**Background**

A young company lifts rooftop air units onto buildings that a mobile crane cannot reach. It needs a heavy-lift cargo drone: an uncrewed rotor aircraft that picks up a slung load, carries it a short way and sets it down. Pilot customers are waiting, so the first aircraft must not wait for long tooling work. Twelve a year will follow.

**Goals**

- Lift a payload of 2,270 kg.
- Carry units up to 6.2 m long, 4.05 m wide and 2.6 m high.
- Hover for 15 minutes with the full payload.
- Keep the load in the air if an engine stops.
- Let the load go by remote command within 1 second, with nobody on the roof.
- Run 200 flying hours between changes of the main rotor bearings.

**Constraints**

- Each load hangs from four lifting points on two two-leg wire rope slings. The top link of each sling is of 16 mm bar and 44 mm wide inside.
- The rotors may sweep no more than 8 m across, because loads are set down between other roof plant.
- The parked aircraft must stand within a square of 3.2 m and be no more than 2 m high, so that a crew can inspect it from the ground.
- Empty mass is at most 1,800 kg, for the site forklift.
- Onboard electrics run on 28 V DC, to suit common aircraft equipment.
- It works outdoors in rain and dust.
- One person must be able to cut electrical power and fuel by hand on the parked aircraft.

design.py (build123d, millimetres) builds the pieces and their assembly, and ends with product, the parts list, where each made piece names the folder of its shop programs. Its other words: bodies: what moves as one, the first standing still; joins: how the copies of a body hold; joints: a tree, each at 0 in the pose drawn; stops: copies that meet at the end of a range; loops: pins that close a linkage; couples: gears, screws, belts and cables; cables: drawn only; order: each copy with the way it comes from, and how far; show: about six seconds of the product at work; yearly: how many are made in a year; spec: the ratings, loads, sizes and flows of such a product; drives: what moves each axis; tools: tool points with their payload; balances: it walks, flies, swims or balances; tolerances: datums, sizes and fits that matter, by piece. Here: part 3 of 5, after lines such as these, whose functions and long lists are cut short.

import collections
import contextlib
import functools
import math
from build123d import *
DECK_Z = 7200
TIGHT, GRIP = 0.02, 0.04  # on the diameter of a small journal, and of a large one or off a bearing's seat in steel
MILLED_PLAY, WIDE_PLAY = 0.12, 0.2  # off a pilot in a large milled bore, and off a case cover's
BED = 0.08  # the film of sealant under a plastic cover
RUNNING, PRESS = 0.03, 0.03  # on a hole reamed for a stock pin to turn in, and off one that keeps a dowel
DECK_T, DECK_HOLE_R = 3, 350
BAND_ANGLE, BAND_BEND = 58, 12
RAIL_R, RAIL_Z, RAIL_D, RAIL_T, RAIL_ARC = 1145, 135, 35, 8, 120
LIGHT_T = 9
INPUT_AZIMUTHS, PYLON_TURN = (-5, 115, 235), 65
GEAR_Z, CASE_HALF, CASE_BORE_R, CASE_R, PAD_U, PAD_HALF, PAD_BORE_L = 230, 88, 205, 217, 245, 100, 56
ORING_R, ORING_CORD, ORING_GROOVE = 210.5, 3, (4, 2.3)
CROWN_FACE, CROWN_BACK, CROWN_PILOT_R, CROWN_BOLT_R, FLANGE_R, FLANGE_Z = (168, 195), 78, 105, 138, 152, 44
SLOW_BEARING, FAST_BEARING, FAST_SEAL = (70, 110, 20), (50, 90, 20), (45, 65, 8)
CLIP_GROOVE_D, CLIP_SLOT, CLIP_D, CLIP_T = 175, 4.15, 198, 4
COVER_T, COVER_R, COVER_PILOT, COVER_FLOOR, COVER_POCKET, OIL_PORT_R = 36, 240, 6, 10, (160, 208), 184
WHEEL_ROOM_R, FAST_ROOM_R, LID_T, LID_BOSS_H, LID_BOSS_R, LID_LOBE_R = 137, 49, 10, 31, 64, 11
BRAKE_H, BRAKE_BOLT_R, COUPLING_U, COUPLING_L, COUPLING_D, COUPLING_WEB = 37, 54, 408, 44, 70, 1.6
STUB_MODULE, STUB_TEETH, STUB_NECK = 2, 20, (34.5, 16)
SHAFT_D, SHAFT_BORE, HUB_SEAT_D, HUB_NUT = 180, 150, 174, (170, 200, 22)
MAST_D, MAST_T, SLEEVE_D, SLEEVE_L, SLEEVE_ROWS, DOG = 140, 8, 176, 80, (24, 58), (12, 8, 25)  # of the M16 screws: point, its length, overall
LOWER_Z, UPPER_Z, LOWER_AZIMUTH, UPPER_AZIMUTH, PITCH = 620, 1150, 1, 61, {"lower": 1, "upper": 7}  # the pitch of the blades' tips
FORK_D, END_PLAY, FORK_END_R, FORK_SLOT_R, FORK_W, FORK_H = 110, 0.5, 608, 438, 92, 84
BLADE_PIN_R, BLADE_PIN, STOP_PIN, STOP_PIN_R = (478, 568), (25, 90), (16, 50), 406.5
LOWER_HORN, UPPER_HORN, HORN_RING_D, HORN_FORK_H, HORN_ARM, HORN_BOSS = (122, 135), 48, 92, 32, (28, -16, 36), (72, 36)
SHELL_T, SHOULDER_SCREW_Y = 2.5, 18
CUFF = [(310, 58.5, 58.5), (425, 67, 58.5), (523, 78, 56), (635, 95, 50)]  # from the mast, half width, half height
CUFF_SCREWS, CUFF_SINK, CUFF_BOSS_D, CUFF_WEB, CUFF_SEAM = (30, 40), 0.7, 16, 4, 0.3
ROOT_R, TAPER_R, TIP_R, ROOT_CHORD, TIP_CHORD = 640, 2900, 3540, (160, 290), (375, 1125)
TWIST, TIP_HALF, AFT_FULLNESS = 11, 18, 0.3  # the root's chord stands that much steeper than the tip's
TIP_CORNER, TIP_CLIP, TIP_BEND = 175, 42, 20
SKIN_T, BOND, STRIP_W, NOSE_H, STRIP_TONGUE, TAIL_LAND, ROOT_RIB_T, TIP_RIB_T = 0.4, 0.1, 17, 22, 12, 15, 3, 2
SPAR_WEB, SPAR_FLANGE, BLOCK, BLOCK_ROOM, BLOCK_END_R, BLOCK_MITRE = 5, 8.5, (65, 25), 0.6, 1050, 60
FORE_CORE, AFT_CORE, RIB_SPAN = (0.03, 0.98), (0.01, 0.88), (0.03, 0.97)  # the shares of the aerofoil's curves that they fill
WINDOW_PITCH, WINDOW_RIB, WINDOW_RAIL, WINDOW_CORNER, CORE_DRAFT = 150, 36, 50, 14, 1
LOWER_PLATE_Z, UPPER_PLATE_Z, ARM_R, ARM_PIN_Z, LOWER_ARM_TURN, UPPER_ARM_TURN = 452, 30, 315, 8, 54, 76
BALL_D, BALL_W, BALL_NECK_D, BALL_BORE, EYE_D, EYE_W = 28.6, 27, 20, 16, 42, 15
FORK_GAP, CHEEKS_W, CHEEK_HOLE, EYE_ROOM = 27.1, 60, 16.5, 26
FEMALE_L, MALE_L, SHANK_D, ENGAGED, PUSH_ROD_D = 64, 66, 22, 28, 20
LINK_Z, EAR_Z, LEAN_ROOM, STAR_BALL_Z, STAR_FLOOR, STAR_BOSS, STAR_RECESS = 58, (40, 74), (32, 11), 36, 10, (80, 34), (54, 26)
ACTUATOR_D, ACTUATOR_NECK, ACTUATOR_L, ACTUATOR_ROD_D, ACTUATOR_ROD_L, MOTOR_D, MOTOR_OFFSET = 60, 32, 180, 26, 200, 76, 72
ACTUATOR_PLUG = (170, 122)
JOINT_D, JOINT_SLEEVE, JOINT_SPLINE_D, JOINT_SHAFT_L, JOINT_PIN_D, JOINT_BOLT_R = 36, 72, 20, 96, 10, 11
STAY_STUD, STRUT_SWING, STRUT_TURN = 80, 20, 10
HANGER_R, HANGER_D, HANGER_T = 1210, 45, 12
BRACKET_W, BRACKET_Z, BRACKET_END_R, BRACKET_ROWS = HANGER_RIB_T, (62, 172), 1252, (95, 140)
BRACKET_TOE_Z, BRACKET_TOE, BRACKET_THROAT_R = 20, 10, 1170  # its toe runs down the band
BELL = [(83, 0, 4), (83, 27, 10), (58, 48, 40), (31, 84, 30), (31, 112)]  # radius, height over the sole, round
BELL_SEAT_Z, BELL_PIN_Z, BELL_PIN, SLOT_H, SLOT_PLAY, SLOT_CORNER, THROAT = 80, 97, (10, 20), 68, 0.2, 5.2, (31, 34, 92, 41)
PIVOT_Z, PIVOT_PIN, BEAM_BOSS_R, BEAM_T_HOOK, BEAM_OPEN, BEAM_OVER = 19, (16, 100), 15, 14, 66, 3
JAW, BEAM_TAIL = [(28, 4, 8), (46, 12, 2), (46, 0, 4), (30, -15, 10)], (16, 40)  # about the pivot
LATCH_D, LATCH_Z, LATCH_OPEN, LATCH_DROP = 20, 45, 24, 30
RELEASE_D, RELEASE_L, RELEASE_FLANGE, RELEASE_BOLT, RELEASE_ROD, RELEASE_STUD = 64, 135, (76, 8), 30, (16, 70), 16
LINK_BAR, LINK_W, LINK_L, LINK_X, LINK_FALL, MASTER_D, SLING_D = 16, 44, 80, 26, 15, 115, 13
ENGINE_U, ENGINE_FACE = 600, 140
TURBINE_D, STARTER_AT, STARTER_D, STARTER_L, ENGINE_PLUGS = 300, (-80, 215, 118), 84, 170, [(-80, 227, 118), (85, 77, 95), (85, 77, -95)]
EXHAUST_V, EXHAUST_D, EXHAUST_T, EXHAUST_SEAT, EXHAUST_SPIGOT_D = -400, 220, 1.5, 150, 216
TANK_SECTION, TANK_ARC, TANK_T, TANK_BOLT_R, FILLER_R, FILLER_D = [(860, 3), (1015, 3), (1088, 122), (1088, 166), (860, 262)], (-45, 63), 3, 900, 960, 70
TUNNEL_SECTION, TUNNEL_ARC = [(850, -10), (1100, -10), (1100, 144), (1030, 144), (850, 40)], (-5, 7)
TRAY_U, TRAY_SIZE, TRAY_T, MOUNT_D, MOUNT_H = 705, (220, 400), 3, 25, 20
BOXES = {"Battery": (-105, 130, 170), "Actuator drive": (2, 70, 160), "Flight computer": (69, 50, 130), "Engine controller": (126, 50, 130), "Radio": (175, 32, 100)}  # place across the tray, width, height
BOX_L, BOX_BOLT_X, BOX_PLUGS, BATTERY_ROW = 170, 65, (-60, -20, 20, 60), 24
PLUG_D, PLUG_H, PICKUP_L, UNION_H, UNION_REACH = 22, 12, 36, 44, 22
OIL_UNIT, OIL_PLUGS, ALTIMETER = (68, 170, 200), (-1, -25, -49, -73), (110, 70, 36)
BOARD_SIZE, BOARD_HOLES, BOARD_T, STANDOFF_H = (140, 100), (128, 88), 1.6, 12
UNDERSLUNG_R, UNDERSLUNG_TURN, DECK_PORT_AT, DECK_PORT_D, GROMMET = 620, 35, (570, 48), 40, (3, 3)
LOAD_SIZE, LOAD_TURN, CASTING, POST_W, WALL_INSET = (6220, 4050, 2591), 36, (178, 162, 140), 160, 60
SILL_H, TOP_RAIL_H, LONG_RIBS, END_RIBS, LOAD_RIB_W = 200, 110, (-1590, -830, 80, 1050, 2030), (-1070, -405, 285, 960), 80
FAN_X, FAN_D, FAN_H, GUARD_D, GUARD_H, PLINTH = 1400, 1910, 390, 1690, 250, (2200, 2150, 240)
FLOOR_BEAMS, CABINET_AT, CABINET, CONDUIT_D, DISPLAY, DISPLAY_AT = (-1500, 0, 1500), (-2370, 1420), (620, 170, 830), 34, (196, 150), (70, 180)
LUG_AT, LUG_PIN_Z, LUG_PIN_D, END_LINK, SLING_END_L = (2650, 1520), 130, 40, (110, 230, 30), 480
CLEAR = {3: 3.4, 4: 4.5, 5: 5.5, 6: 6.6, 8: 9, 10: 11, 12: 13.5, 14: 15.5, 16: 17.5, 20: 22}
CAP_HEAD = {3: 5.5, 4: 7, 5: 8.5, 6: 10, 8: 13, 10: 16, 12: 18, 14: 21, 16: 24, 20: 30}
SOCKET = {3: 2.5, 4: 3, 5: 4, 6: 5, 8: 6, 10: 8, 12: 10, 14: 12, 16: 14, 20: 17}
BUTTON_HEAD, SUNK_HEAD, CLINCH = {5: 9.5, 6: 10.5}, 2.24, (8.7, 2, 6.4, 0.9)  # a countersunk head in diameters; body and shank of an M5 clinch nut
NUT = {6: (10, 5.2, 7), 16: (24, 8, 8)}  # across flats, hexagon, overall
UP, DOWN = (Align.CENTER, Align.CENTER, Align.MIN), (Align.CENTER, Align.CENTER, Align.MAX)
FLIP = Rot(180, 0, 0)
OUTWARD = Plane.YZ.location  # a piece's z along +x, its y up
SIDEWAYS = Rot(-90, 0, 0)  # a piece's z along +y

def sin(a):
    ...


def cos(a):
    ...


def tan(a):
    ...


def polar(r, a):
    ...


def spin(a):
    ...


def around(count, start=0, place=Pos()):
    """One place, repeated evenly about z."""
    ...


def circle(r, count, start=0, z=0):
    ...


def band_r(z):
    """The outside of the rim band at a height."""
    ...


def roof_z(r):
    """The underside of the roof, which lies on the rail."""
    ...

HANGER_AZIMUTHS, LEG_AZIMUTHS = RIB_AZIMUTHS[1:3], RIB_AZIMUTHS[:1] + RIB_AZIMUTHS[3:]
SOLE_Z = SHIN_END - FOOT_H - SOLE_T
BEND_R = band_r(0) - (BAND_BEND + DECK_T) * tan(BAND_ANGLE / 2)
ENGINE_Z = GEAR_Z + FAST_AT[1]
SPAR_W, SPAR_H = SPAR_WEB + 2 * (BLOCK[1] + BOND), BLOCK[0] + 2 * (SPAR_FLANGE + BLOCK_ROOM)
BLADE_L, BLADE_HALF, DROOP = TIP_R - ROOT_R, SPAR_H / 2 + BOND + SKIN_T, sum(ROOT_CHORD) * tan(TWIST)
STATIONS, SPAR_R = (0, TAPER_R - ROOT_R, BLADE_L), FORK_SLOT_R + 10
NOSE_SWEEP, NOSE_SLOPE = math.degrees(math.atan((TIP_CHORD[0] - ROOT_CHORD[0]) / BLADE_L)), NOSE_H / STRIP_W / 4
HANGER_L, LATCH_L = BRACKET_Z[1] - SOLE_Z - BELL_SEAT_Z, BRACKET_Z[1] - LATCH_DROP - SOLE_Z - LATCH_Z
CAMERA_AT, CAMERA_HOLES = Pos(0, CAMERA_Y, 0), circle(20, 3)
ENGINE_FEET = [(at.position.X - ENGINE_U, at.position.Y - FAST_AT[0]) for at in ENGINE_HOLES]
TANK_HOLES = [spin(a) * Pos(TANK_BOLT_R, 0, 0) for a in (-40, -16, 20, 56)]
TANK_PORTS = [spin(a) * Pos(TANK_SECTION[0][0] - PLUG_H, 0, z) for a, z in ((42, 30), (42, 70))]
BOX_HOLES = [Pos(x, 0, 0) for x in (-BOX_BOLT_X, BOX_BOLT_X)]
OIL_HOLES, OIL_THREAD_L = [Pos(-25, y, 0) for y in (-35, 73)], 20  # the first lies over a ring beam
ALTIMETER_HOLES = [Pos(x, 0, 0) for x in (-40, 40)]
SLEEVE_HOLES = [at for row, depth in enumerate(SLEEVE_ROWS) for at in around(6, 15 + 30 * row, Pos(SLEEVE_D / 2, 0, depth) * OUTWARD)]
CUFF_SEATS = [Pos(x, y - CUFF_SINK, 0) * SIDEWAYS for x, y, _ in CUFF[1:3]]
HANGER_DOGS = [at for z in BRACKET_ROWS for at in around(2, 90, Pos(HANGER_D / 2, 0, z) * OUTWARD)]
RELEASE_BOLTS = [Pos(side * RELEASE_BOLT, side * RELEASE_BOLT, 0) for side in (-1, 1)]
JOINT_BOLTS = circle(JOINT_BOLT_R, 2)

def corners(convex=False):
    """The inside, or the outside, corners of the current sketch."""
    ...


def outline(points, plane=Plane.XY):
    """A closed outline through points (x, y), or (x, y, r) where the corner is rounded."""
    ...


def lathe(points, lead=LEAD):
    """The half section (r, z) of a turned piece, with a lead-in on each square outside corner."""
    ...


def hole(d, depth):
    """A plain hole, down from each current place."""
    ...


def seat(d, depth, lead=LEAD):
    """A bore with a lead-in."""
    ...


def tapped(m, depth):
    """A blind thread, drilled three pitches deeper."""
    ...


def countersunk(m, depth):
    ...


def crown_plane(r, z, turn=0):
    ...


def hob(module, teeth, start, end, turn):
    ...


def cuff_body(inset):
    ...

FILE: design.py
def make_cuff_half():
    """The fore or the aft half. Its bosses stand on the fork's cheek, and the web from the inner one to the fork's end keeps the blade's pins in."""
    outside, inside, cheek = cuff_body(0), cuff_body(SHELL_T), Plane.XZ.offset(-FORK_W / 2 - BED)
    with BuildPart() as cuff:
        with BuildSketch(cheek):
            with Locations(*[(at.position.X, 0) for at in CUFF_SEATS]):
                Circle(CUFF_BOSS_D / 2)
            with Locations((CUFF[1][0], 0)):
                Rectangle(FORK_END_R - CUFF[1][0], CUFF_WEB, align=(Align.MIN, Align.CENTER))
        extrude(amount=-CUFF[-1][1])
        add(cuff_body(SHELL_T / 2), mode=Mode.INTERSECT)
        add(outside - inside)
        split(bisect_by=Plane.ZX.offset(CUFF_SEAM / 2))
        with Locations(*CUFF_SEATS):
            countersunk(5, FORK_W / 2)
    return cuff.part


# ---------------------------------------------------------------- blades
def skin_edges(x):
    """Where the skin meets the nose strip at a station, and its trailing edge."""
    lead, trail = (root + (tip - root) * x / BLADE_L for root, tip in zip(ROOT_CHORD, TIP_CHORD))
    return lead - STRIP_W / cos(NOSE_SWEEP), -trail


def curve(points, start=0, end=1):
    """A stretch of the parabola that three points set out."""
    a, b, c = points
    return Edge.make_bezier(*[a * (1 - u) * (1 - v) + b * (u + v - 2 * u * v) + c * u * v for u, v in ((start, start), (start, end), (end, end))])


def aerofoil(x, inset, side):
    """The points of the upper or lower face at a station: the land on the nose strip, the fore curve, the flat over the spar, the aft curve,
    the land where the skins meet. The tail sinks toward the root, which twists the blade, and the blade thins beyond the spar's end."""
    (lead, trail), flat, land = skin_edges(x), SPAR_W / 2 + BOND, STRIP_TONGUE / cos(NOSE_SWEEP)
    inboard, outboard = max(1 - x / STATIONS[1], 0), max((x - STATIONS[1]) / (BLADE_L - STATIONS[1]), 0)
    half, rise, tail = BLADE_HALF + (TIP_HALF - BLADE_HALF) * outboard, NOSE_SLOPE * STRIP_TONGUE, SKIN_T + BOND / 2 - side * DROOP * inboard
    fore = [(lead, NOSE_H / 2), (lead - land, NOSE_H / 2 + rise), (lead - land * (half - NOSE_H / 2) / rise, half), (flat, half)]
    aft = [(-flat, half), (AFT_FULLNESS * (trail + flat) - flat, half), (trail + TAIL_LAND, tail + side * inboard * TAIL_LAND * tan(2 * TWIST)), (trail, tail)]
    return [Vector(x, y, side * (z - inset)) for y, z in fore + aft]


def crest(x, inset, side=1):
    p = aerofoil(x, inset, side)
    return [Edge.make_line(*p[:2]), curve(p[1:4]), Edge.make_line(*p[3:5]), curve(p[4:7]), Edge.make_line(*p[6:])]


def between(first, second):
    """The outline that two runs of edges close."""
    return Wire([*first, Edge.make_line(first[-1] @ 1, second[-1] @ 1), *second[::-1], Edge.make_line(second[0] @ 0, first[0] @ 0)])


def tip_corner():
    """Where the tip's arc ends, and the way on from there across the clipped trailing corner."""
    y = TIP_CORNER - TIP_CHORD[1]
    return Vector(math.sqrt(TIP_R**2 - y**2) - ROOT_R, y), Vector(-sin(TIP_CLIP), -cos(TIP_CLIP))


def planform(inset=0):
    """All that lies inboard of the tip, seen from above."""
    corner, way = tip_corner()
    with BuildSketch() as plan:
        with Locations((-ROOT_R, 0)):
            Circle(TIP_R - inset)
        edge = corner + Vector(way.Y, -way.X) * inset
        Polygon(*[tuple(p)[:2] for p in (edge - way * 300, edge + way * 600, edge + way * 600 + Vector(900, 0), edge - way * 300 + Vector(900, 0))], align=None, mode=Mode.SUBTRACT)
        fillet(vertices().sort_by_distance(corner)[0], TIP_BEND - inset)
    return plan.sketch


def outside_up(solid, side, hand):
    """A shape of the top (1) or bottom (-1) face, for the upper (1) or lower (-1) rotor, as it lies on its tool."""
    for plane, mirrored in ((Plane.XY, side < 0), (Plane.XZ, side != hand)):
        solid = mirror(solid, plane, mode=Mode.PRIVATE) if mirrored else solid
    return solid


def skin(side, hand):
    sheet = Solid.make_loft([between(crest(x, 0, side), crest(x, SKIN_T, side)) for x in STATIONS], ruled=True)
    sheet, plan = outside_up(sheet, side, hand), outside_up(extrude(planform(), 2 * SPAR_H, both=True), side, hand)
    with BuildPart() as part:
        add(sheet)
        add(plan, mode=Mode.INTERSECT)
    return part.part


def make_upper_top_skin():
    return skin(1, 1)


def make_upper_bottom_skin():
    return skin(-1, 1)


def make_lower_top_skin():
    return skin(1, -1)


def make_lower_bottom_skin():
    return skin(-1, -1)


def make_fore_core():
    """The foam ahead of the spar, with draft from the chord plane on both edges."""
    sections = []
    for x in STATIONS:
        top, bottom = (aerofoil(x, SKIN_T + BOND, side) for side in (1, -1))
        faces, edges = [curve(p[1:4], *FORE_CORE) for p in (top, bottom)], (Vector(x, top[1].Y - BOND, 0), Vector(x, top[3].Y, 0))
        sections.append(Wire([*faces, *[Edge.make_line(face @ end, edges[end]) for face in faces for end in (0, 1)]]))
    with BuildPart() as foam:
        add(Solid.make_loft(sections, ruled=True))
        extrude(planform(TIP_RIB_T + BOND), SPAR_H, both=True, mode=Mode.INTERSECT)
    return foam.part


def aft_edge(x, share):
    """Where the aft curve has run that share of its length."""
    return (curve(aerofoil(x, 0, 1)[4:7], 0, share) @ 1).Y


def aft_core():
    """The foam behind the spar: ribs between two rails, so that the tail stays light. All its walls have draft upward."""
    (start, end), front = AFT_CORE, -SPAR_W / 2 - WINDOW_RAIL
    sections = [between([curve(aerofoil(x, SKIN_T + BOND, 1)[4:7], start, end - start)], [curve(aerofoil(x, SKIN_T + BOND, -1)[4:7], 0, end)]) for x in STATIONS]
    with BuildPart() as foam:
        add(Solid.make_loft(sections, ruled=True))
        extrude(planform(TIP_RIB_T + BOND), 2 * SPAR_H, both=True, mode=Mode.INTERSECT)
        for x in range(WINDOW_RAIL, int(tip_corner()[0].X) - WINDOW_PITCH, WINDOW_PITCH):
            inner, outer = x, x + WINDOW_PITCH - WINDOW_RIB
            window = [(inner, front), (inner, aft_edge(inner, end) + WINDOW_RAIL), (outer, aft_edge(outer, end) + WINDOW_RAIL), (outer, front)]
            extrude(outline([(*p, WINDOW_CORNER) for p in window], Plane.XY.offset(SPAR_H / 2)), SPAR_H + DROOP, dir=(0, 0, -1), taper=CORE_DRAFT, mode=Mode.SUBTRACT)
    return foam.part


def make_upper_aft_core():
    return aft_core()


def make_lower_aft_core():
    core = aft_core()
    with BuildPart() as foam:
        add(mirror(core, Plane.XZ, mode=Mode.PRIVATE))
    return foam.part


def rib_end():
    """Where the tip rib's outside ends, near the trailing edge."""
    (corner, way), (start, end) = tip_corner(), (Vector(x, aft_edge(x, RIB_SPAN[1])) for x in STATIONS[1:])
    return corner + way * ((start - corner).cross(end - start).Z / way.cross(end - start).Z)


def make_tip_rib():
    sections = []
    for x in STATIONS[1:]:
        faces = (aerofoil(x, SKIN_T + BOND, side) for side in (1, -1))
        sections.append(between(*[[curve(p[1:4], RIB_SPAN[0]), Edge.make_line(*p[3:5]), curve(p[4:7], 0, RIB_SPAN[1])] for p in faces]))
    with BuildPart() as rib:
        add(Solid.make_loft(sections, ruled=True))
        extrude(planform(), SPAR_H, both=True, mode=Mode.INTERSECT)
        extrude(planform(TIP_RIB_T), SPAR_H, both=True, mode=Mode.SUBTRACT)
        split(bisect_by=Plane(rib_end(), z_dir=-tip_corner()[1]))
    return rib.part


def nose_section():
    """A parabola, and behind it the tongue that the skins lie on: y forward from the skins' edge."""
    tongue = NOSE_H / 2 - SKIN_T - BOND
    half = [(-STRIP_TONGUE, tongue + NOSE_SLOPE * STRIP_TONGUE), (BOND, tongue - NOSE_SLOPE * BOND), (BOND, NOSE_H / 2)]
    half += [(STRIP_W * (1 - (k / 12) ** 2), NOSE_H / 2 * k / 12) for k in range(11, 0, -1)]
    return half + [(STRIP_W, 0)] + [(y, -z) for y, z in half[::-1]]


def strip_length():
    """Along the skins' edge, from the root to the tip's arc."""
    start, way = Vector(ROOT_R, skin_edges(0)[0]), Vector(*polar(1, NOSE_SWEEP))
    return math.sqrt(TIP_R**2 - start.cross(way).Z ** 2) - start.dot(way)


def make_nose_strip():
    """The leading edge, and the blade's balance weight."""
    with BuildPart() as strip:
        extrude(outline(nose_section(), Plane.YZ.offset(-STRIP_W)), strip_length() + STRIP_W, dir=(1, 0, 0))
        split(bisect_by=Plane((0, 0, 0), z_dir=(*polar(1, -NOSE_SWEEP), 0)))
    return strip.part


def spar_section():
    flange = [(SPAR_WEB / 2, SPAR_H / 2 - SPAR_FLANGE), (SPAR_W / 2, SPAR_H / 2 - SPAR_FLANGE), (SPAR_W / 2, SPAR_H / 2)]
    top = flange + [(-y, z) for y, z in flange[::-1]]
    return top + [(-y, -z) for y, z in top]


def make_spar():
    """One I-section, from the spindle's fork to where the blade thins."""
    with BuildPart() as spar:
        extrude(outline(spar_section(), Plane.YZ.offset(SPAR_R)), TAPER_R - SPAR_R, dir=(1, 0, 0))
        with Locations(*[Pos(r, SPAR_W / 2, 0) * SIDEWAYS for r in BLADE_PIN_R]):
            hole(BLADE_PIN[0] + RUNNING, SPAR_W)
    return spar.part


def make_root_block():
    """One is bonded into each side of the spar, where the pins go through."""
    with BuildPart() as block:
        with Locations((SPAR_R, 0, 0)):
            Box(BLOCK_END_R - SPAR_R + 2 * BLOCK[0], *BLOCK, align=(Align.MIN, Align.CENTER, Align.MIN))
        split(bisect_by=Plane((BLOCK_END_R, 0, 0), z_dir=(*polar(1, -BLOCK_MITRE), 0)), keep=Keep.BOTTOM)
        with Locations(*[(r, 0, BLOCK[1]) for r in BLADE_PIN_R]):
            hole(BLADE_PIN[0] + RUNNING, BLOCK[1])
    return block.part


def make_root_rib():
    """Closes the blade's root and the cuff's end; x along the chord."""
    lead, proud = skin_edges(0)[0], 1
    section = Plane.YZ.location.inverse() * Face(between(crest(0, -proud), crest(0, -proud, -1)))
    with BuildPart() as rib:
        with BuildSketch():
            add(section)
            with Locations((lead, 0)):
                Ellipse(ROOT_CHORD[0] - lead, NOSE_H / 2 + proud / 2)
            Ellipse(*CUFF[-1][1:])
            Rectangle(SPAR_W + 2 * BOND, SPAR_H + 2 * BOND, mode=Mode.SUBTRACT)
        extrude(amount=ROOT_RIB_T, dir=(0, 0, 1))
    return rib.part

# ---------------------------------------------------------------- hangers and hooks
def make_hanger_bracket():
    """Welded to band and rail, its seams in line with its knee's."""
    (low, top), rail = BRACKET_Z, RAIL_D / 2 + BED
    stands = Rot(-90, 0, 0) * Pos(HANGER_R, 0, 0)
    toe = Vector(band_r(BRACKET_TOE_Z), BRACKET_TOE_Z)
    under = [(at.X, at.Y) for at in (toe, toe + polar(BRACKET_TOE, BAND_ANGLE - 90))] + [(BRACKET_THROAT_R, low, 30)]
    with BuildPart() as bracket:
        with BuildSketch():
            add(outline([*under, (BRACKET_END_R, low, 12), (BRACKET_END_R, top), (RAIL_R + rail, top), (RAIL_R + rail, RAIL_Z), (band_r(RAIL_Z), RAIL_Z)]))
            with Locations((RAIL_R, RAIL_Z)):
                Circle(rail, mode=Mode.SUBTRACT)
        extrude(amount=BRACKET_W / 2, both=True)
        with Locations(stands * Pos(0, 0, top)):
            seat(HANGER_D + MILLED_PLAY, top - low)
        with Locations(*[stands * at * Pos(0, 0, (BRACKET_W - HANGER_D) / 2) for at in HANGER_DOGS]):
            hole(16, BRACKET_W / 3)
        with Locations(*[stands * at * Pos(0, 0, top) for at in RELEASE_BOLTS]):
            tapped(6, 15)
    return bracket.part


def make_hanger():
    """A tube with the latch inside it; heights from the deck."""
    with BuildPart() as hanger:
        with Locations((0, 0, BRACKET_Z[1])):
            Cylinder(HANGER_D / 2, HANGER_L, align=DOWN)
            hole(HANGER_D - 2 * HANGER_T, HANGER_L)
        with Locations(*HANGER_DOGS):
            hole(DOG[0] + RUNNING, HANGER_D / 2)
        with Locations(Pos(0, 0, SOLE_Z + BELL_PIN_Z) * SIDEWAYS):
            Cylinder(BELL_PIN[0] / 2, HANGER_D, mode=Mode.SUBTRACT)
    return hanger.part


def bell_section():
    socket = (HANGER_D + MILLED_PLAY) / 2
    return lathe([(0, 0), *BELL, (socket, BELL[-1][1]), (socket, BELL_SEAT_Z), (0, BELL_SEAT_Z)])


def bell_slot():
    """Its rounded ends stop the beam's tail, open and shut."""
    (width, height), face = BEAM_TAIL, -LATCH_D / 2
    corner = SLOT_CORNER - math.sqrt(SLOT_CORNER**2 - (SLOT_CORNER - SLOT_PLAY) ** 2)
    shut, opened = (face - width) * cos(BEAM_OVER) - height * sin(BEAM_OVER) - corner, face * cos(BEAM_OPEN) + height * sin(BEAM_OPEN) + corner
    with BuildSketch() as slot:
        with Locations(((shut + opened) / 2, 0)):
            RectangleRounded(opened - shut, BEAM_T_HOOK + 2 * SLOT_PLAY, SLOT_CORNER)
    return slot.sketch


def bell_pockets():
    """The beam's slot, and across it the throat for the sling's link."""
    x, width, length, height = THROAT
    with BuildPart() as pockets:
        extrude(bell_slot(), SLOT_H)
        with BuildSketch():
            with Locations((x, 0)):
                SlotOverall(length, width, rotation=90)
        extrude(amount=height)
    return pockets.part


def make_hook_bell():
    """Houses the load beam clear of the ground, guides the latch, and stands on its rim when the aircraft lands."""
    pockets = bell_pockets()
    with BuildPart() as bell:
        revolve(bell_section(), Axis.Z)
        add(pockets, mode=Mode.SUBTRACT)
        with Locations((0, 0, BELL_SEAT_Z)):
            hole(LATCH_D + RUNNING, BELL_SEAT_Z)
        for pin, at in ((PIVOT_PIN, Pos(0, 0, PIVOT_Z) * SIDEWAYS), (BELL_PIN, Pos(0, 0, BELL_PIN_Z) * OUTWARD)):
            with Locations(at):
                Cylinder((pin[0] - PRESS) / 2, 3 * BELL[0][0], mode=Mode.SUBTRACT)
    return bell.part


def make_load_beam():
    """About its pivot: the sling's link lies in the jaw, and the tail leans on the latch."""
    (width, height), face = BEAM_TAIL, -LATCH_D / 2
    with BuildPart() as beam:
        with BuildSketch():
            add(outline([(face, JAW[0][1]), *JAW, (face, -BEAM_BOSS_R, 20), (face - width, 4, 20), (face - width, height), (face, height)]))
            Circle(BEAM_BOSS_R - 1)
            fillet(corners(), 3.2)
            Circle((PIVOT_PIN[0] + RUNNING) / 2, mode=Mode.SUBTRACT)
        extrude(amount=BEAM_T_HOOK / 2, both=True)
    return beam.part


def make_latch():
    """A rod down the hanger. The tail presses square on its side, so the load doesn't lift it."""
    with BuildPart() as latch:
        Cylinder((LATCH_D - GRIP) / 2, LATCH_L, align=UP)
        with Locations((0, 0, LATCH_L)):
            tapped(10, RELEASE_STUD + 3)
    return latch.part


# ---------------------------------------------------------------- standard parts
def hexagon(af, start, end):
    with BuildSketch(Plane.XY.offset(start)) as sketch:
        RegularPolygon(af / 2, 6, major_radius=False)
    return Solid.extrude(sketch.sketch.face(), (0, 0, end - start))


def make_screw(standard, m, length):
    """ISO 4762 cap head, ISO 10642 countersunk head or ISO 7380 button head."""
    if standard == "ISO4762":
        top, key, head = m, SOCKET[m], [(m / 2, 0), (CAP_HEAD[m] / 2, 0, 0), (CAP_HEAD[m] / 2, m)]
    elif standard == "ISO10642":
        top, key, head = 0, 0.6 * m, [(m / 2, (1 - SUNK_HEAD) * m / 2), (SUNK_HEAD * m / 2, 0)]
    else:
        top, key, head = 0.55 * m, round(0.65 * m), [(m / 2, 0), (BUTTON_HEAD[m] / 2, 0, 0), (BUTTON_HEAD[m] / 2, 0.1 * m), (0.75 * m, 0.4 * m), (0.4 * m, 0.55 * m)]
    with BuildPart() as screw:
        revolve(lathe([(0, -length), (m / 2, -length), *head, (0, top)], 0.6), Axis.Z)
        add(hexagon(key, top - 0.4 * m, top), mode=Mode.SUBTRACT)
    return screw.part


def make_dog_screw():
    d, point, length = DOG
    with BuildPart() as screw:
        revolve(lathe([(0, -length), (d / 2, -length), (d / 2, point - length), (8, point - length), (8, 0), (0, 0)]), Axis.Z)
        add(hexagon(8, -10, 0), mode=Mode.SUBTRACT)
    return screw.part


def make_clinch_nut():
    body, high, shank, sunk = CLINCH
    with BuildPart() as nut:
        Cylinder(body / 2, high, align=UP)
        Cylinder(shank / 2, sunk, align=DOWN)
        Cylinder(5 / 2, 2 * high, mode=Mode.SUBTRACT)
    return nut.part


def make_nut(m):
    af, high, overall = NUT[m]
    with BuildPart() as nut:
        add(hexagon(af, 0, high))
        Cylinder(0.45 * af, overall, align=UP)
        Cylinder(m / 2, overall, align=UP, mode=Mode.SUBTRACT)
    return nut.part


def make_dowel(d, length):
    with BuildPart() as dowel:
        revolve(lathe([(0, 0), (d / 2, 0), (d / 2, length), (0, length)], d / 10), Axis.Z)
    return dowel.part


def make_stud(m, length):
    with BuildPart() as stud:
        Cylinder(m / 2, length, align=DOWN)
    return stud.part


def make_key(width, height, length, _):
    with BuildPart() as key:
        with BuildSketch():
            SlotOverall(length, width)
        extrude(amount=height)
    return key.part


def turned(points, lead=0.5):
    with BuildPart() as part:
        revolve(lathe(points, lead), Axis.Z)
    return part.part


def make_ring(bore, outside, width):
    return turned([(bore / 2, 0), (outside / 2, 0), (outside / 2, width), (bore / 2, width)])


def make_inner_ring(bore, outside, width):
    """With the cage and the rolling elements as a band between the rings."""
    ring, cage = bore / 2 + (outside - bore) / 6, outside / 2 - (outside - bore) / 6 - 0.03
    return turned([(bore / 2, 0), (ring, 0, 0), (ring, 1), (cage, 1, 0), (cage, width - 1, 0), (ring, width - 1), (ring, width, 0), (bore / 2, width)])


def make_outer_ring(bore, outside, width):
    return make_ring(outside - (outside - bore) / 3, outside, width)


def make_needle_ring(bore, outside, width):
    """An outer ring with its needles, which stand off the shaft by the bearing's play."""
    return make_ring(bore + GRIP, outside, width)


def make_shaft_washer(bore, outside, width):
    return turned([(bore / 2, 0), (bore / 2 + 5, 0), (bore / 2 + 6, 0.5), (outside / 2 - 0.5, 0.5), (outside / 2 - 0.5, width * 2 / 3), (bore / 2, width * 2 / 3)])


def make_housing_washer(bore, outside, width):
    return turned([(bore / 2 + 1, width * 2 / 3), (outside / 2, width * 2 / 3), (outside / 2, width), (bore / 2 + 1, width)])


def make_seal(bore, outside, width):
    """Its air side lies on z = 0."""
    r, wall = bore / 2, (outside - bore) / 8
    return turned([(r + wall, 0), (outside / 2, 0), (outside / 2, width), (outside / 2 - wall, width), (outside / 2 - wall, wall), (r + 1.6 * wall, wall), (r + 1.6 * wall, 0.8 * width), (r, 0.8 * width), (r, 0.6 * width)], 0)


def make_o_ring():
    with BuildPart() as ring:
        Torus(ORING_R, ORING_CORD / 2)
    return ring.part


def make_circlip():
    with BuildPart() as clip:
        with BuildSketch():
            Circle(CLIP_D / 2)
            Circle(CLIP_GROOVE_D / 2, mode=Mode.SUBTRACT)
            Rectangle(CLIP_D, 14, align=(Align.MIN, Align.CENTER), mode=Mode.SUBTRACT)
            with Locations(*[polar((CLIP_D + CLIP_GROOVE_D) / 4, a) for a in (-8, 8)]):
                Circle(2, mode=Mode.SUBTRACT)
        extrude(amount=CLIP_T)
    return clip.part


def make_hub_nut():
    """Its narrow face lies on z = 0."""
    bore, outside, width = HUB_NUT
    face = bore / 2 + (outside - bore) / 3.5
    with BuildPart() as nut:
        revolve(lathe([(bore / 2, 0), (face, 0), (outside / 2, 2), (outside / 2, width), (bore / 2, width)]), Axis.Z)
        with Locations(*circle(outside / 2, 4)):
            Box(width / 2, width / 2, width, align=UP, mode=Mode.SUBTRACT)
    return nut.part


def make_ball():
    with BuildPart() as ball:
        Sphere(BALL_D / 2)
        Box(BALL_D, BALL_D, BALL_BORE + 4, mode=Mode.INTERSECT)
        Cylinder(BALL_NECK_D / 2, BALL_W)
        Cylinder(BALL_BORE / 2, BALL_W, mode=Mode.SUBTRACT)
    return ball.part


def eye(shank_d, length):
    """The ring round a ball, its bore along z, on a shank along x."""
    with BuildPart() as body:
        Cylinder(EYE_D / 2, EYE_W)
        with Locations(Pos(BALL_D / 2 + 1, 0, 0) * OUTWARD):
            Cylinder(shank_d / 2, length - BALL_D / 2 - 1, align=UP)
        Sphere(BALL_D / 2 + 0.03, mode=Mode.SUBTRACT)
    return body.part


def make_female_rod_end():
    ring = eye(SHANK_D, FEMALE_L)
    with BuildPart() as body:
        add(ring)
        add(OUTWARD * hexagon(SHANK_D + 0.2, FEMALE_L - 8, FEMALE_L))
        with Locations(Pos(FEMALE_L, 0, 0) * OUTWARD):
            hole(16, ENGAGED + 4)
    return body.part


def make_male_rod_end():
    return eye(16, MALE_L)


# ---------------------------------------------------------------- bought units
def make_actuator_case():
    """Roller screw along x, its motor and brake beside it."""
    ring, start = eye(SHANK_D, ACTUATOR_NECK + 1), Pos(ACTUATOR_NECK, 0, 0) * OUTWARD
    with BuildPart() as case:
        add(ring)
        with Locations(start):
            Cylinder(ACTUATOR_D / 2, ACTUATOR_L, align=UP)
        with BuildSketch(Plane(start * Pos(MOTOR_OFFSET / 2, 0, 4))):
            SlotCenterToCenter(MOTOR_OFFSET, ACTUATOR_D - 4)
        extrude(amount=34)
        with Locations(start * Pos(MOTOR_OFFSET, 0, 30)):
            Cylinder(MOTOR_D / 2, ACTUATOR_L - 40, align=UP)
        with Locations(Pos(*ACTUATOR_PLUG) * SIDEWAYS):
            Cylinder(PLUG_D / 2, 2 * PLUG_H, align=DOWN)
        with Locations(start * Pos(0, 0, ACTUATOR_L)):
            hole(ACTUATOR_ROD_D + 0.06, ACTUATOR_L - 12)
    return case.part


def make_actuator_rod():
    ring = eye(SHANK_D - 4, EYE_D)
    with BuildPart() as rod:
        add(ring)
        with Locations(Pos(EYE_D - 1, 0, 0) * OUTWARD):
            Cylinder(ACTUATOR_ROD_D / 2, ACTUATOR_ROD_L - EYE_D + 1, align=UP)
    return rod.part


def yoke(length):
    """Half a universal joint: a hub under z = 0, and a fork with its pins along x."""
    with BuildPart() as part:
        with Locations((0, 0, 9)):
            Cylinder(JOINT_D / 2, length + 9, align=DOWN)
        with Locations((0, 0, -13)):
            Box(JOINT_D - 12, JOINT_D, JOINT_D, align=UP, mode=Mode.SUBTRACT)
            with Locations(*[(0, y) for y in (-JOINT_D / 2, JOINT_D / 2)]):
                Box(JOINT_D, JOINT_D - 16, JOINT_D, align=UP, mode=Mode.SUBTRACT)
        with Locations(OUTWARD):
            Cylinder(JOINT_PIN_D / 2 + 0.02, JOINT_D, mode=Mode.SUBTRACT)
    return part.part


def make_joint_yoke():
    fork = yoke(STAR_RECESS[1])
    with BuildPart() as part:
        add(fork)
        with Locations(*[at * Pos(0, 0, -STAR_RECESS[1]) * FLIP for at in JOINT_BOLTS]):
            hole(6, 12)
    return part.part


def make_joint_cross():
    with BuildPart() as cross:
        Box(16, 16, 14)
        with Locations(OUTWARD, SIDEWAYS):
            Cylinder(JOINT_PIN_D / 2, JOINT_D - 2)
    return cross.part


def make_joint_shaft():
    fork = FLIP * spin(90) * yoke(STAR_RECESS[1])
    with BuildPart() as shaft:
        add(fork)
        add(hexagon(JOINT_SPLINE_D, STAR_RECESS[1], JOINT_SHAFT_L))
    return shaft.part


def make_joint_sleeve():
    with BuildPart() as sleeve:
        Cylinder(JOINT_D / 2, JOINT_SLEEVE, align=DOWN)
        add(hexagon(JOINT_SPLINE_D + 0.06, -JOINT_SLEEVE, -14), mode=Mode.SUBTRACT)
        with Locations(*JOINT_BOLTS):
            hole(6, 12)
    return sleeve.part


def make_engine():
    """About its axis, which runs along y: intake, compressor, angle drive with the output toward -x, turbine and exhaust."""
    gas_path = [(0, 205), (30, 225, 20), (34, 190), (84, 190), (92, 240), (104, 240), (96, 180), (100, 60), (110, -60), (TURBINE_D / 2, -130, 30), (TURBINE_D / 2, -260, 20), (136, -285), (136, -515, 50), (0, -515)]
    with BuildPart() as engine:
        add(SIDEWAYS * Solid.revolve(lathe(gas_path, 0).face(), 360, Axis.Z))
        with BuildSketch(Plane.XZ):
            with Locations(((115 - ENGINE_FACE) / 2, 0)):
                RectangleRounded(115 + ENGINE_FACE, 250, 30)
        extrude(amount=65, both=True)
        with Locations(Pos(*STARTER_AT) * SIDEWAYS):
            Cylinder(STARTER_D / 2, STARTER_L, align=DOWN)
        with Locations(*[(x, y, DECK_T - ENGINE_Z) for x, y in ENGINE_FEET]):
            Cylinder(18, 100, align=UP)
            with Locations(FLIP):
                hole(10, 22)
        with Locations((0, EXHAUST_V, 0)):
            Cylinder(EXHAUST_D / 2, EXHAUST_SEAT, align=UP)
            Cylinder(EXHAUST_SPIGOT_D / 2, EXHAUST_SEAT + 20, align=UP)
        with Locations((0, EXHAUST_V, EXHAUST_SEAT + 20)):
            hole(EXHAUST_D - 10, 150)
        with Locations(*[Pos(*at) * SIDEWAYS for at in ENGINE_PLUGS]):
            Cylinder(PLUG_D / 2, 2 * PLUG_H, align=DOWN)
        with Locations(Pos(-ENGINE_FACE, 0, 0) * OUTWARD * FLIP):
            hole(STUB_MODULE * (STUB_TEETH + 2) + 0.06, 40)
    return engine.part


def make_engine_shaft():
    """Toothed like the fast pinion's stub; z runs into the engine from the coupling's middle."""
    with BuildPart() as shaft:
        with Locations((0, 0, 1)):
            Cylinder(STUB_MODULE * (STUB_TEETH / 2 + 1), ENGINE_U - ENGINE_FACE + 39 - COUPLING_U - COUPLING_L / 2, align=UP)
        hob(STUB_MODULE, STUB_TEETH, 1, COUPLING_L / 2 + 4, 0)
    return shaft.part


def toothed_hub(outside):
    """A hub of that half section, whose inner teeth fit the stub's."""
    pitch, start, end = STUB_MODULE * STUB_TEETH / 2, outside[0][1], outside[-1][1]
    tip, root = pitch - STUB_MODULE / 2, pitch + 1.25 * STUB_MODULE
    flank = [(r, math.pi * STUB_MODULE / 4 + (r - pitch) * tan(20)) for r in (tip, root)]
    with BuildPart() as hub:
        revolve(lathe([(root, start, 0), *outside, (root, end, 0)]), Axis.Z)
        with BuildSketch(Plane.XY.offset(start)):
            with Locations(*around(STUB_TEETH)):
                add(outline([(r, -half) for r, half in flank] + flank[::-1]))
        extrude(amount=end - start)
    return hub.part


def make_coupling():
    """A web between the two shafts' ends keeps it in the middle."""
    hub = toothed_hub([(COUPLING_D / 2, 0), (COUPLING_D / 2, COUPLING_L)])
    with BuildPart() as coupling:
        add(hub)
        with Locations((0, 0, COUPLING_L / 2)):
            Cylinder(COUPLING_D / 2 - 2, COUPLING_WEB)
    return coupling.part


def make_brake_disc():
    hub = FAST_SEAL[0] / 2 + 10
    return toothed_hub([(hub, 3), (hub, 6), (BRAKE_BOLT_R - 6, 6), (BRAKE_BOLT_R - 6, 12), (hub, 12), (hub, BRAKE_H)])


def make_brake_body():
    bore, room = FAST_SEAL[0] / 2 + 11, BRAKE_BOLT_R - 5
    with BuildPart() as body:
        revolve(lathe([(bore, 0), (LID_BOSS_R, 0), (LID_BOSS_R, BRAKE_H), (bore, BRAKE_H), (bore, 12), (room, 12), (room, 5.7), (bore, 5.7)]), Axis.Z)
        with Locations(*circle(BRAKE_BOLT_R, 3, 90, BRAKE_H)):
            hole(CLEAR[6], BRAKE_H)
    return body.part


def make_pickup():
    with BuildPart() as pickup:
        Cylinder(6, CASE_R - CROWN_FACE[1] - 1.5, align=DOWN)
        add(hexagon(17, 0, 8))
        Cylinder(7, PICKUP_L, align=UP)
    return pickup.part


def make_oil_union():
    with BuildPart() as union:
        Cylinder(8, COVER_FLOOR, align=DOWN)
        add(hexagon(22, 0, 10))
        Cylinder(10, UNION_H, align=UP)
        with Locations(Pos(0, UNION_REACH, UNION_H - 10) * SIDEWAYS):
            Cylinder(7, UNION_REACH, align=DOWN)
            hole(8, UNION_REACH)
        with Locations((0, 0, UNION_H - 5)):
            hole(9, UNION_H + COVER_FLOOR)
    return union.part


def make_oil_plug(height):
    with BuildPart() as plug:
        Cylinder(8, COVER_FLOOR, align=DOWN)
        add(hexagon(22, 0, 8))
        Cylinder(10, height, align=UP)
    return plug.part


def unit(length, width, height, holes, m, plugs, depth=None):
    """A case that stands on z = 0, with tapped holes in its base and connectors on its lid."""
    with BuildPart() as case:
        with BuildSketch():
            RectangleRounded(length, width, 6)
        extrude(amount=height)
        for x, y in plugs:
            with Locations((x, y, height)):
                Cylinder(PLUG_D / 2, PLUG_H, align=UP)
        with Locations(*[at * FLIP for at in holes]):
            hole(m, depth or 2 * m)
    return case.part


def make_box(name):
    _, width, height = BOXES[name]
    return unit(BOX_L, width, height, BOX_HOLES, 6, [(x, y) for x in BOX_PLUGS for y in ((-BATTERY_ROW, BATTERY_ROW) if name == "Battery" else (0,))])


def make_grommet():
    r, (lip, flange) = DECK_PORT_D / 2, GROMMET
    return turned([(r - lip, -flange, 0.4), (r + lip, -flange, 0.9), (r + lip, 0, 0.9), (r, 0), (r, DECK_T), (r + lip, DECK_T, 0.9), (r + lip, DECK_T + flange, 0.9), (r - lip, DECK_T + flange, 0.4)])


def make_oil_unit():
    return unit(*OIL_UNIT, OIL_HOLES, 6, [(0, y) for y in OIL_PLUGS], OIL_THREAD_L)


def make_altimeter():
    return unit(*ALTIMETER, ALTIMETER_HOLES, 6, [])


def make_standoff():
    with BuildPart() as standoff:
        add(hexagon(5.5, 0, STANDOFF_H))
        Cylinder(1.5, 6, align=DOWN)
        with Locations((0, 0, STANDOFF_H)):
            hole(3, 6)
    return standoff.part


def make_buffer():
    with BuildPart() as buffer:
        Cylinder(MOUNT_D / 2, MOUNT_H, align=UP)
        Cylinder(3, 18, align=DOWN)
        with Locations((0, 0, MOUNT_H)):
            hole(6, 6)
    return buffer.part


def make_fuel_cell():
    """A bladder in a shell, with its filler cap, its boost pump and shut-off valve, and a tunnel over a leg's knee."""
    def sector(points, arc, inset):
        section, trim = outline([(*p, 12) for p in points], Plane.XZ), math.degrees(inset / FILLER_R)
        return Solid.revolve((offset(section, -inset) if inset else section).face().rotate(Axis.Z, arc[0] + trim), arc[1] - arc[0] - 2 * trim, Axis.Z)

    shell, room = (sector(TANK_SECTION, TANK_ARC, inset) - sector(TUNNEL_SECTION, TUNNEL_ARC, -inset) for inset in (0, TANK_T))
    with BuildPart() as cell:
        add(shell)
        with Locations((FILLER_R, 0, roof_z(FILLER_R) + 16)):
            Cylinder(FILLER_D / 2, 80, align=DOWN)
            hole(4, 90)
        add(room, mode=Mode.SUBTRACT)
        with Locations(*[at * Pos(0, 0, DECK_T) for at in TANK_HOLES]):
            Cylinder(10, 16, align=UP)
            with Locations(FLIP):
                hole(6, 12)
        with Locations(*[at * OUTWARD for at in TANK_PORTS]):
            Cylinder(PLUG_D / 2, PLUG_H + TANK_T / 2, align=UP)
    return cell.part


def make_exhaust_clamp():
    with BuildPart() as clamp:
        Cylinder(EXHAUST_D / 2 + 1, 20)
        with Locations((EXHAUST_D / 2 + 5, 0, 0)):
            Box(12, 30, 20)
        Cylinder(EXHAUST_D / 2, 20, mode=Mode.SUBTRACT)
    return clamp.part


def make_aerial():
    return turned([(0, -14), (8, -14), (8, 0), (30, 0), (30, 18, 12), (0, 18)])


def make_camera():
    with BuildPart() as camera:
        revolve(lathe([(0, 0), (26, 0), (26, -12, 4), (9, -12), (9, -16), (0, -16)]), Axis.Z)
        with Locations(*CAMERA_HOLES):
            hole(4, 7)
    return camera.part


def make_light_strip():
    inner = BAND_BEND + DECK_T
    with BuildPart() as strip:
        with BuildSketch(Plane.XZ):
            with Locations((BEND_R, inner)):
                Circle(inner + LIGHT_T)
                Circle(inner, mode=Mode.SUBTRACT)
                Polygon((0, 0), (0, -3 * inner), polar(3 * inner, BAND_ANGLE - 90), align=None, mode=Mode.INTERSECT)
        revolve(axis=Axis.Z)
    return strip.part


def make_stop_button():
    with BuildPart() as body:
        revolve(lathe([(0, -13), (11, -13), (11, 0), (14.75, 0), (14.75, 11), (9.15, 11), (9.15, 5), (0, 5)]), Axis.Z)
    return body.part


def make_stop_head():
    return turned([(0, 5), (9.15, 5), (9.15, 20), (20, 20), (20, 39, 9), (0, 39)])


def make_stop_contacts():
    with BuildPart() as contacts:
        with Locations((0, 0, -13)):
            Box(29.5, 29.5, 6, align=DOWN)
            Box(20, 38, 34, align=DOWN)
    return contacts.part


def make_release_case():
    side, flange = RELEASE_FLANGE
    with BuildPart() as case:
        with BuildSketch():
            RectangleRounded(side, side, 8)
        extrude(amount=flange)
        revolve(lathe([(0, 0), (RELEASE_D / 2, 0), (RELEASE_D / 2, RELEASE_L, 10), (0, RELEASE_L)]), Axis.Z)
        with Locations(Pos(0, RELEASE_D / 2 + PLUG_H, RELEASE_L / 2) * SIDEWAYS):
            Cylinder(PLUG_D / 3, 2 * PLUG_H, align=DOWN)
        with Locations(FLIP):
            hole(RELEASE_ROD[0] + 0.06, RELEASE_ROD[1] - LATCH_DROP + LATCH_OPEN)
        with Locations(*[at * Pos(0, 0, flange) for at in RELEASE_BOLTS]):
            hole(CLEAR[6], flange)
    return case.part


def make_release_shaft():
    d, length = RELEASE_ROD
    return turned([(0, -RELEASE_STUD), (5, -RELEASE_STUD), (5, 0), (d / 2, 0), (d / 2, length), (0, length)])


# ---------------------------------------------------------------- rigging and load
def make_link(width, length, bar):
    """An oval link of those inside sizes in the xz plane, the inside of its top at the origin."""
    bend, straight = (width + bar) / 2, length - width
    with BuildPart() as link:
        for z, side in ((-width / 2, 1), (width / 2 - length, -1)):
            with BuildSketch(Plane.XY.offset(z)):
                with Locations((bend, 0)):
                    Circle(bar / 2)
            revolve(axis=Axis((0, 0, z), (0, -side, 0)), revolution_arc=180)
        with Locations((-bend, 0, -length / 2), (bend, 0, -length / 2)):
            Cylinder(bar / 2, straight)
    return link.part


def make_master_ring():
    with BuildPart() as ring:
        with Locations(Pos(0, 0, LINK_BAR - MASTER_D / 2) * SIDEWAYS):
            Torus((MASTER_D - LINK_BAR) / 2, LINK_BAR / 2)
    return ring.part


def make_sling_end():
    """Master link, shackle and swaged socket, z up the sling from under the lug's pin."""
    width, length, bar = END_LINK
    links = [FLIP * make_link(width, length, bar), Pos(0, 0, length + 6) * spin(90) * FLIP * make_link(width / 2, length / 2, bar - 6)]
    with BuildPart() as end:
        add(links)
        with Locations((0, 0, SLING_END_L)):
            Cylinder(bar / 2 + 3, SLING_END_L - 1.5 * length - bar / 2, align=DOWN)
    return end.part


def make_lifting_lug():
    with BuildPart() as lug:
        Box(150, 130, 20, align=UP)
        for y in (-45, 25):
            extrude(outline([(-75, 20), (75, 20), (36, LUG_PIN_Z + 36, 30), (-36, LUG_PIN_Z + 36, 30)], Plane.XZ.offset(-y)), 20, dir=(0, 1, 0))
        with Locations(Pos(0, 0, LUG_PIN_Z) * SIDEWAYS):
            Cylinder(LUG_PIN_D / 2, 80)
    return lug.part


def make_air_unit():
    """Ribbed walls in a frame with corner castings, on a floor with cross beams."""
    length, width, height = LOAD_SIZE
    long, wide, high = CASTING
    wall_x, wall_y = length / 2 - WALL_INSET - 12, width / 2 - WALL_INSET - 12
    sides = [(x, y) for x in (-1, 1) for y in (-1, 1)]
    with BuildPart() as box:
        for inset, low, top in ((WALL_INSET + 12, SILL_H - 40, height - 30), (20, 20, SILL_H), (30, SILL_H + 24, SILL_H + 54), (20, height - TOP_RAIL_H, height - 20)):
            with Locations((0, 0, low)):
                Box(length - 2 * inset, width - 2 * inset, top - low, align=UP)
        with Locations((0, 0, SILL_H - 40)):
            Box(length - 2 * POST_W, width - 2 * POST_W, SILL_H, align=DOWN, mode=Mode.SUBTRACT)
        with Locations(*[(x, 0, 40) for x in FLOOR_BEAMS]):
            Box(100, width - POST_W, SILL_H, align=UP)
        with Locations(*[(x, y * wall_y, height / 2) for x in LONG_RIBS for y in (-1, 1)], *[(x * wall_x, y, height / 2) for x in (-1, 1) for y in END_RIBS]):
            Box(LOAD_RIB_W, LOAD_RIB_W, height - 2 * TOP_RAIL_H)
        with Locations(*[(x * (length / 2 - 10 - POST_W / 2), y * (width / 2 - 10 - POST_W / 2), height / 2) for x, y in sides]):
            Box(POST_W, POST_W, height - high)
        with Locations(*[(x * (length - long) / 2, y * (width - wide) / 2, z) for x, y in sides for z in (high / 2, height - high / 2)]):
            Box(*CASTING)
        with Locations(*[(x * FAN_X, 0, height - 30) for x in (-1, 1)]):
            Box(*PLINTH[:2], PLINTH[2] + 30, align=UP)
        for x, y in sides:
            for z in (high / 2, height - high / 2):
                for face in (Plane((x * length / 2, y * (width - wide) / 2, z), (0, 0, 1), (-x, 0, 0)), Plane((x * (length - long) / 2, y * width / 2, z), (0, 0, 1), (0, -y, 0))):
                    with BuildSketch(face):
                        SlotOverall(80, 56)
                    extrude(amount=44, mode=Mode.SUBTRACT)
    return box.part


def make_fan_stack():
    r = FAN_D / 2
    return turned([(r - 150, 0), (r, 0), (r, FAN_H, 30), (r - 150, FAN_H)])


def make_fan_guard():
    r, pitch = GUARD_D / 2, GUARD_H / 8
    rings = [point for k in range(8) for point in ((r - 14, k * pitch), (r, (k + 0.3) * pitch), (r, (k + 0.7) * pitch))]
    return turned([(r - 30, 0), *rings, (r - 14, GUARD_H), (0, GUARD_H), (0, GUARD_H - 10), (r - 30, GUARD_H - 10)], 0)


def make_control_box():
    """On the wall at y = 0, with its glands and conduits."""
    width, deep, high = CABINET
    low, foot = -high / 2, SILL_H + 90 - CABINET_AT[1]
    runs = [[(-140, low), (-140, foot), (-500, foot)], [(-56, low), (-56, foot + 20)], [(84, low), (84, foot - 16)], [(198, low), (198, foot + 150), (LONG_RIBS[0] - LOAD_RIB_W / 2 - CABINET_AT[0], foot + 150)], [(120, -low), (120, 100 - low), (10, 190 - low), (10, 330 - low)]]
    with BuildPart() as box:
        with BuildSketch(Plane.XZ):
            RectangleRounded(width, high, 16)
        extrude(amount=deep)
        for run in runs:
            points = [(x, -CONDUIT_D / 2 - 6, z) for x, z in run]
            with BuildLine() as path:
                FilletPolyline(*points, radius=130 if len(run) == 3 else 60) if len(run) > 2 else Line(*points)
            with BuildSketch(path.wire() ^ 0):
                Circle(CONDUIT_D / 2)
            sweep(path=path.wire())
            with Locations((run[0][0], -CONDUIT_D / 2 - 14, run[0][1])):
                Cylinder(CONDUIT_D / 2 + 12, 130)
    return box.part


def make_display():
    with BuildPart() as display:
        with BuildSketch(Plane.XZ):
            RectangleRounded(*DISPLAY, 10)
        extrude(amount=8)
    return display.part


# ---------------------------------------------------------------- putting it together
CRAFT, LOAD = Pos(0, 0, DECK_Z), Pos(0, HANGER_R * sin(HANGER_AZIMUTHS[0]), -DECK_Z) * spin(LOAD_TURN)
X, Y, Z, BACK_X, BACK_Y, BACK_Z = (1, 0, 0), (0, 1, 0), (0, 0, 1), (-1, 0, 0), (0, -1, 0), (0, 0, -1)
UPRIGHT = Rot(90, 0, 0)  # a piece's y up
AT, BODIES, STANDARD = collections.defaultdict(list), collections.defaultdict(list, frame=[]), {}
STEPS, JOINS, JOINTS, LOOPS, COUPLES, DRIVES, STOPS_MET, CABLES = [[]], [], [], [], [], [], [], []
SCREW_NAMES = {"ISO4762": "Cap screw", "ISO7380": "Button screw", "ISO10642": "Countersunk screw", "ISO4026": "Set screw"}


def point(at, local=(0, 0, 0)):
    return [round(c, 4) for c in (CRAFT * at * Pos(*local)).position]


def way(at, local=Z):
    return [round(c, 6) + 0.0 for c in (at * Pos(*local)).position - at.position]


def put(name, places, body="frame"):
    """Adds copies of a piece to a body, and gives their names."""
    start = len(AT[name])
    AT[name] += places if isinstance(places, list) else [places]
    copies = [f"{name}-{k + 1}" for k in range(start, len(AT[name]))]
    BODIES[body] += copies
    return copies


def step(copies, at, travel, local=Z):
    """They come from that side of a frame, straight or by a path of moves."""
    if isinstance(travel, list):
        STEPS[-1].append({"put": copies, "path": [way(at, move) for move in travel]})
    else:
        STEPS[-1].append({"put": copies, "from": way(at, local), "travel": travel} if STEPS[-1] else {"put": copies})


def fit(name, places, travel, body="frame", local=Z):
    """Adds copies, and a step for each side that they come from."""
    places = places if isinstance(places, list) else [places]
    copies, sides = put(name, places, body), {}
    for copy, at in zip(copies, places):
        sides.setdefault(tuple(way(at, local)), (at, []))[1].append(copy)
    for at, same in sides.values():
        step(same, at, travel, local)
    return copies


@contextlib.contextmanager
def aside(name, at, travel, local=Z):
    """What is fitted meanwhile is built on the bench, and goes in as one."""
    STEPS.append([])
    yield
    steps = STEPS.pop()
    STEPS[-1].append({"group": name, "steps": steps})
    step(["@" + name], at, travel, local)


def join(how, copies, *others):
    JOINS.extend([copy, other, how] for copy in copies for other in sum(others, []))


def standard(name, bought, places, travel, body, local=Z):
    STANDARD[name] = {"bought": bought}
    return fit(name, places, travel, body, local)


def screws(m, length, places, body="frame", kind="ISO4762", travel=None):
    return standard(f"{SCREW_NAMES[kind]} M{m}x{length}", f"{kind} M{m}x{length}", places, travel or length + 2, body)


def dowels(d, length, places, into, body="frame", travel=None, by="press"):
    """Each place is the middle of a pin, which goes in from its +z side."""
    name, grams = f"Dowel {d}x{length}", round(0.00616 * d * d * length, 1)
    STANDARD[name] = {"bought": f"hardened dowel pin {d} m6 x {length}, steel, ISO 8734", "material": "hardened steel, 60 HRC", "finish": "ground steel", "grams": grams}
    pins = fit(name, [at * Pos(0, 0, -length / 2) for at in places], travel or length + 12, body)
    join(by, pins, into)
    return pins


def nuts(m, places, travel, body="frame"):
    return standard(f"{'Thin' if m == 16 else 'Lock'} nut M{m}", f"{'ISO4035' if m == 16 else 'ISO7040'} M{m}", places, travel, body)


def dog_screws(frame):
    """Their points stand in the mast's wall, and their shoulders seat on it."""
    fit("Dog screw", [frame * at * Pos(0, 0, (MAST_D - SLEEVE_D) / 2 + DOG[2] - DOG[1]) for at in SLEEVE_HOLES], DOG[2] + 4, "upper rotor")


def bearing(name, at, travel, outer, inner, local=Z):
    rings = put(f"{name} outer ring", at, outer), put(f"{name} inner ring", at, inner)
    step(sum(rings, []), at, travel, local)
    return rings


def key(name, size, r, z, at, body, turn=0):
    return fit(name, at * crown_plane(r - size[3], z, turn).location, [(0, 0, size[1] + 2), (size[2] + 30, 0, 0)], body)


def joint(name, kind, on, at, local=Z, limits=None, **more):
    """Each joint bears the name of the body that it moves."""
    JOINTS.append({"name": name, "type": kind, "on": on, "moves": name, "at": point(at), "axis": way(at, local), **({"range": limits} if limits else {}), **more})


def toward(pin, other):
    """The frame of an eye on a pin, its shank toward another place."""
    along = (other.position - pin.position).normalized()
    axis = Vector(way(pin))
    return Plane(pin.position, along, axis - along * axis.dot(along)).location


def rod_end(kind, pin, other, body, holder):
    """Eye and ball; the ball is clamped to the body that holds the pin."""
    return put(f"{kind} rod end", toward(pin, other), body) + put(f"{kind} rod end ball", pin, holder)


def jam_nut(pin, other, body):
    """On a male rod end, where the push rod will meet it."""
    nuts(16, toward(pin, other) * Pos(MALE_L - ENGAGED - NUT[16][1], 0, 0) * OUTWARD, 2 * ENGAGED, body)


def pin_screw(pin, body):
    return screws(16, CHEEKS_W, pin * Pos(0, 0, CHEEKS_W / 2), body)


def strut(name, first, on, second, to, end=None):
    """A link with a ball at each end."""
    joint(name, "ball", on, toward(first, second), X, {"tilt": [-STRUT_SWING, STRUT_SWING], "lean": [-STRUT_SWING, STRUT_SWING], "turn": [-STRUT_TURN, STRUT_TURN]})
    LOOPS.append({"type": "ball", "between": [end or name, to], "at": point(second)})


LOWER, UPPER = spin(LOWER_AZIMUTH), spin(UPPER_AZIMUTH)
GEAR, BAYS = Pos(0, 0, GEAR_Z), [spin(a) for a in INPUT_AZIMUTHS]
TRAYS = [bay * spin(PYLON_TURN) * Pos(TRAY_U, 0, DECK_T + MOUNT_H) for bay in BAYS]
STAGES = [bay * Pos(PAD_U, 0, GEAR_Z) * OUTWARD for bay in BAYS]
COVERS = {"lower": BAYS[1] * spin(UPPER_ARM_TURN) * Pos(0, 0, GEAR_Z + CASE_HALF), "upper": BAYS[1] * spin(LOWER_ARM_TURN) * Pos(0, 0, GEAR_Z - CASE_HALF) * FLIP}  # by the rotor whose shaft each carries
PLATES = {"lower": BAYS[1] * spin(LOWER_ARM_TURN) * Pos(0, 0, LOWER_PLATE_Z), "upper": BAYS[0] * spin(UPPER_ARM_TURN) * Pos(0, 0, UPPER_PLATE_Z)}

ARMS = {"lower": [LOWER * at for at in around(3, 0, Pos(0, 0, LOWER_Z))], "upper": [UPPER * at for at in around(3, 0, Pos(0, 0, UPPER_Z))]}
SENSE = {"lower": -1, "upper": 1}
STAR = UPPER * Pos(0, 0, UPPER_PLATE_Z)
STAR_PINS = [STAR * at * SIDEWAYS for at in around(3, -90, Pos(UPPER_HORN, 0, STAR_BALL_Z))]
UPPER_PINS = [arm * Pos(0, -UPPER_HORN, 0) * Rot(0, -90, 0) for arm in ARMS["upper"]]
HANGERS = [spin(a) * Pos(HANGER_R, 0, 0) for a in HANGER_AZIMUTHS]
HOOKS = [at * Pos(0, 0, SOLE_Z) * spin(turn) for at, turn in zip(HANGERS, (-90, 90))]  # each jaw points away from the other
ACTUATORS, SPINDLES = collections.defaultdict(list), {}
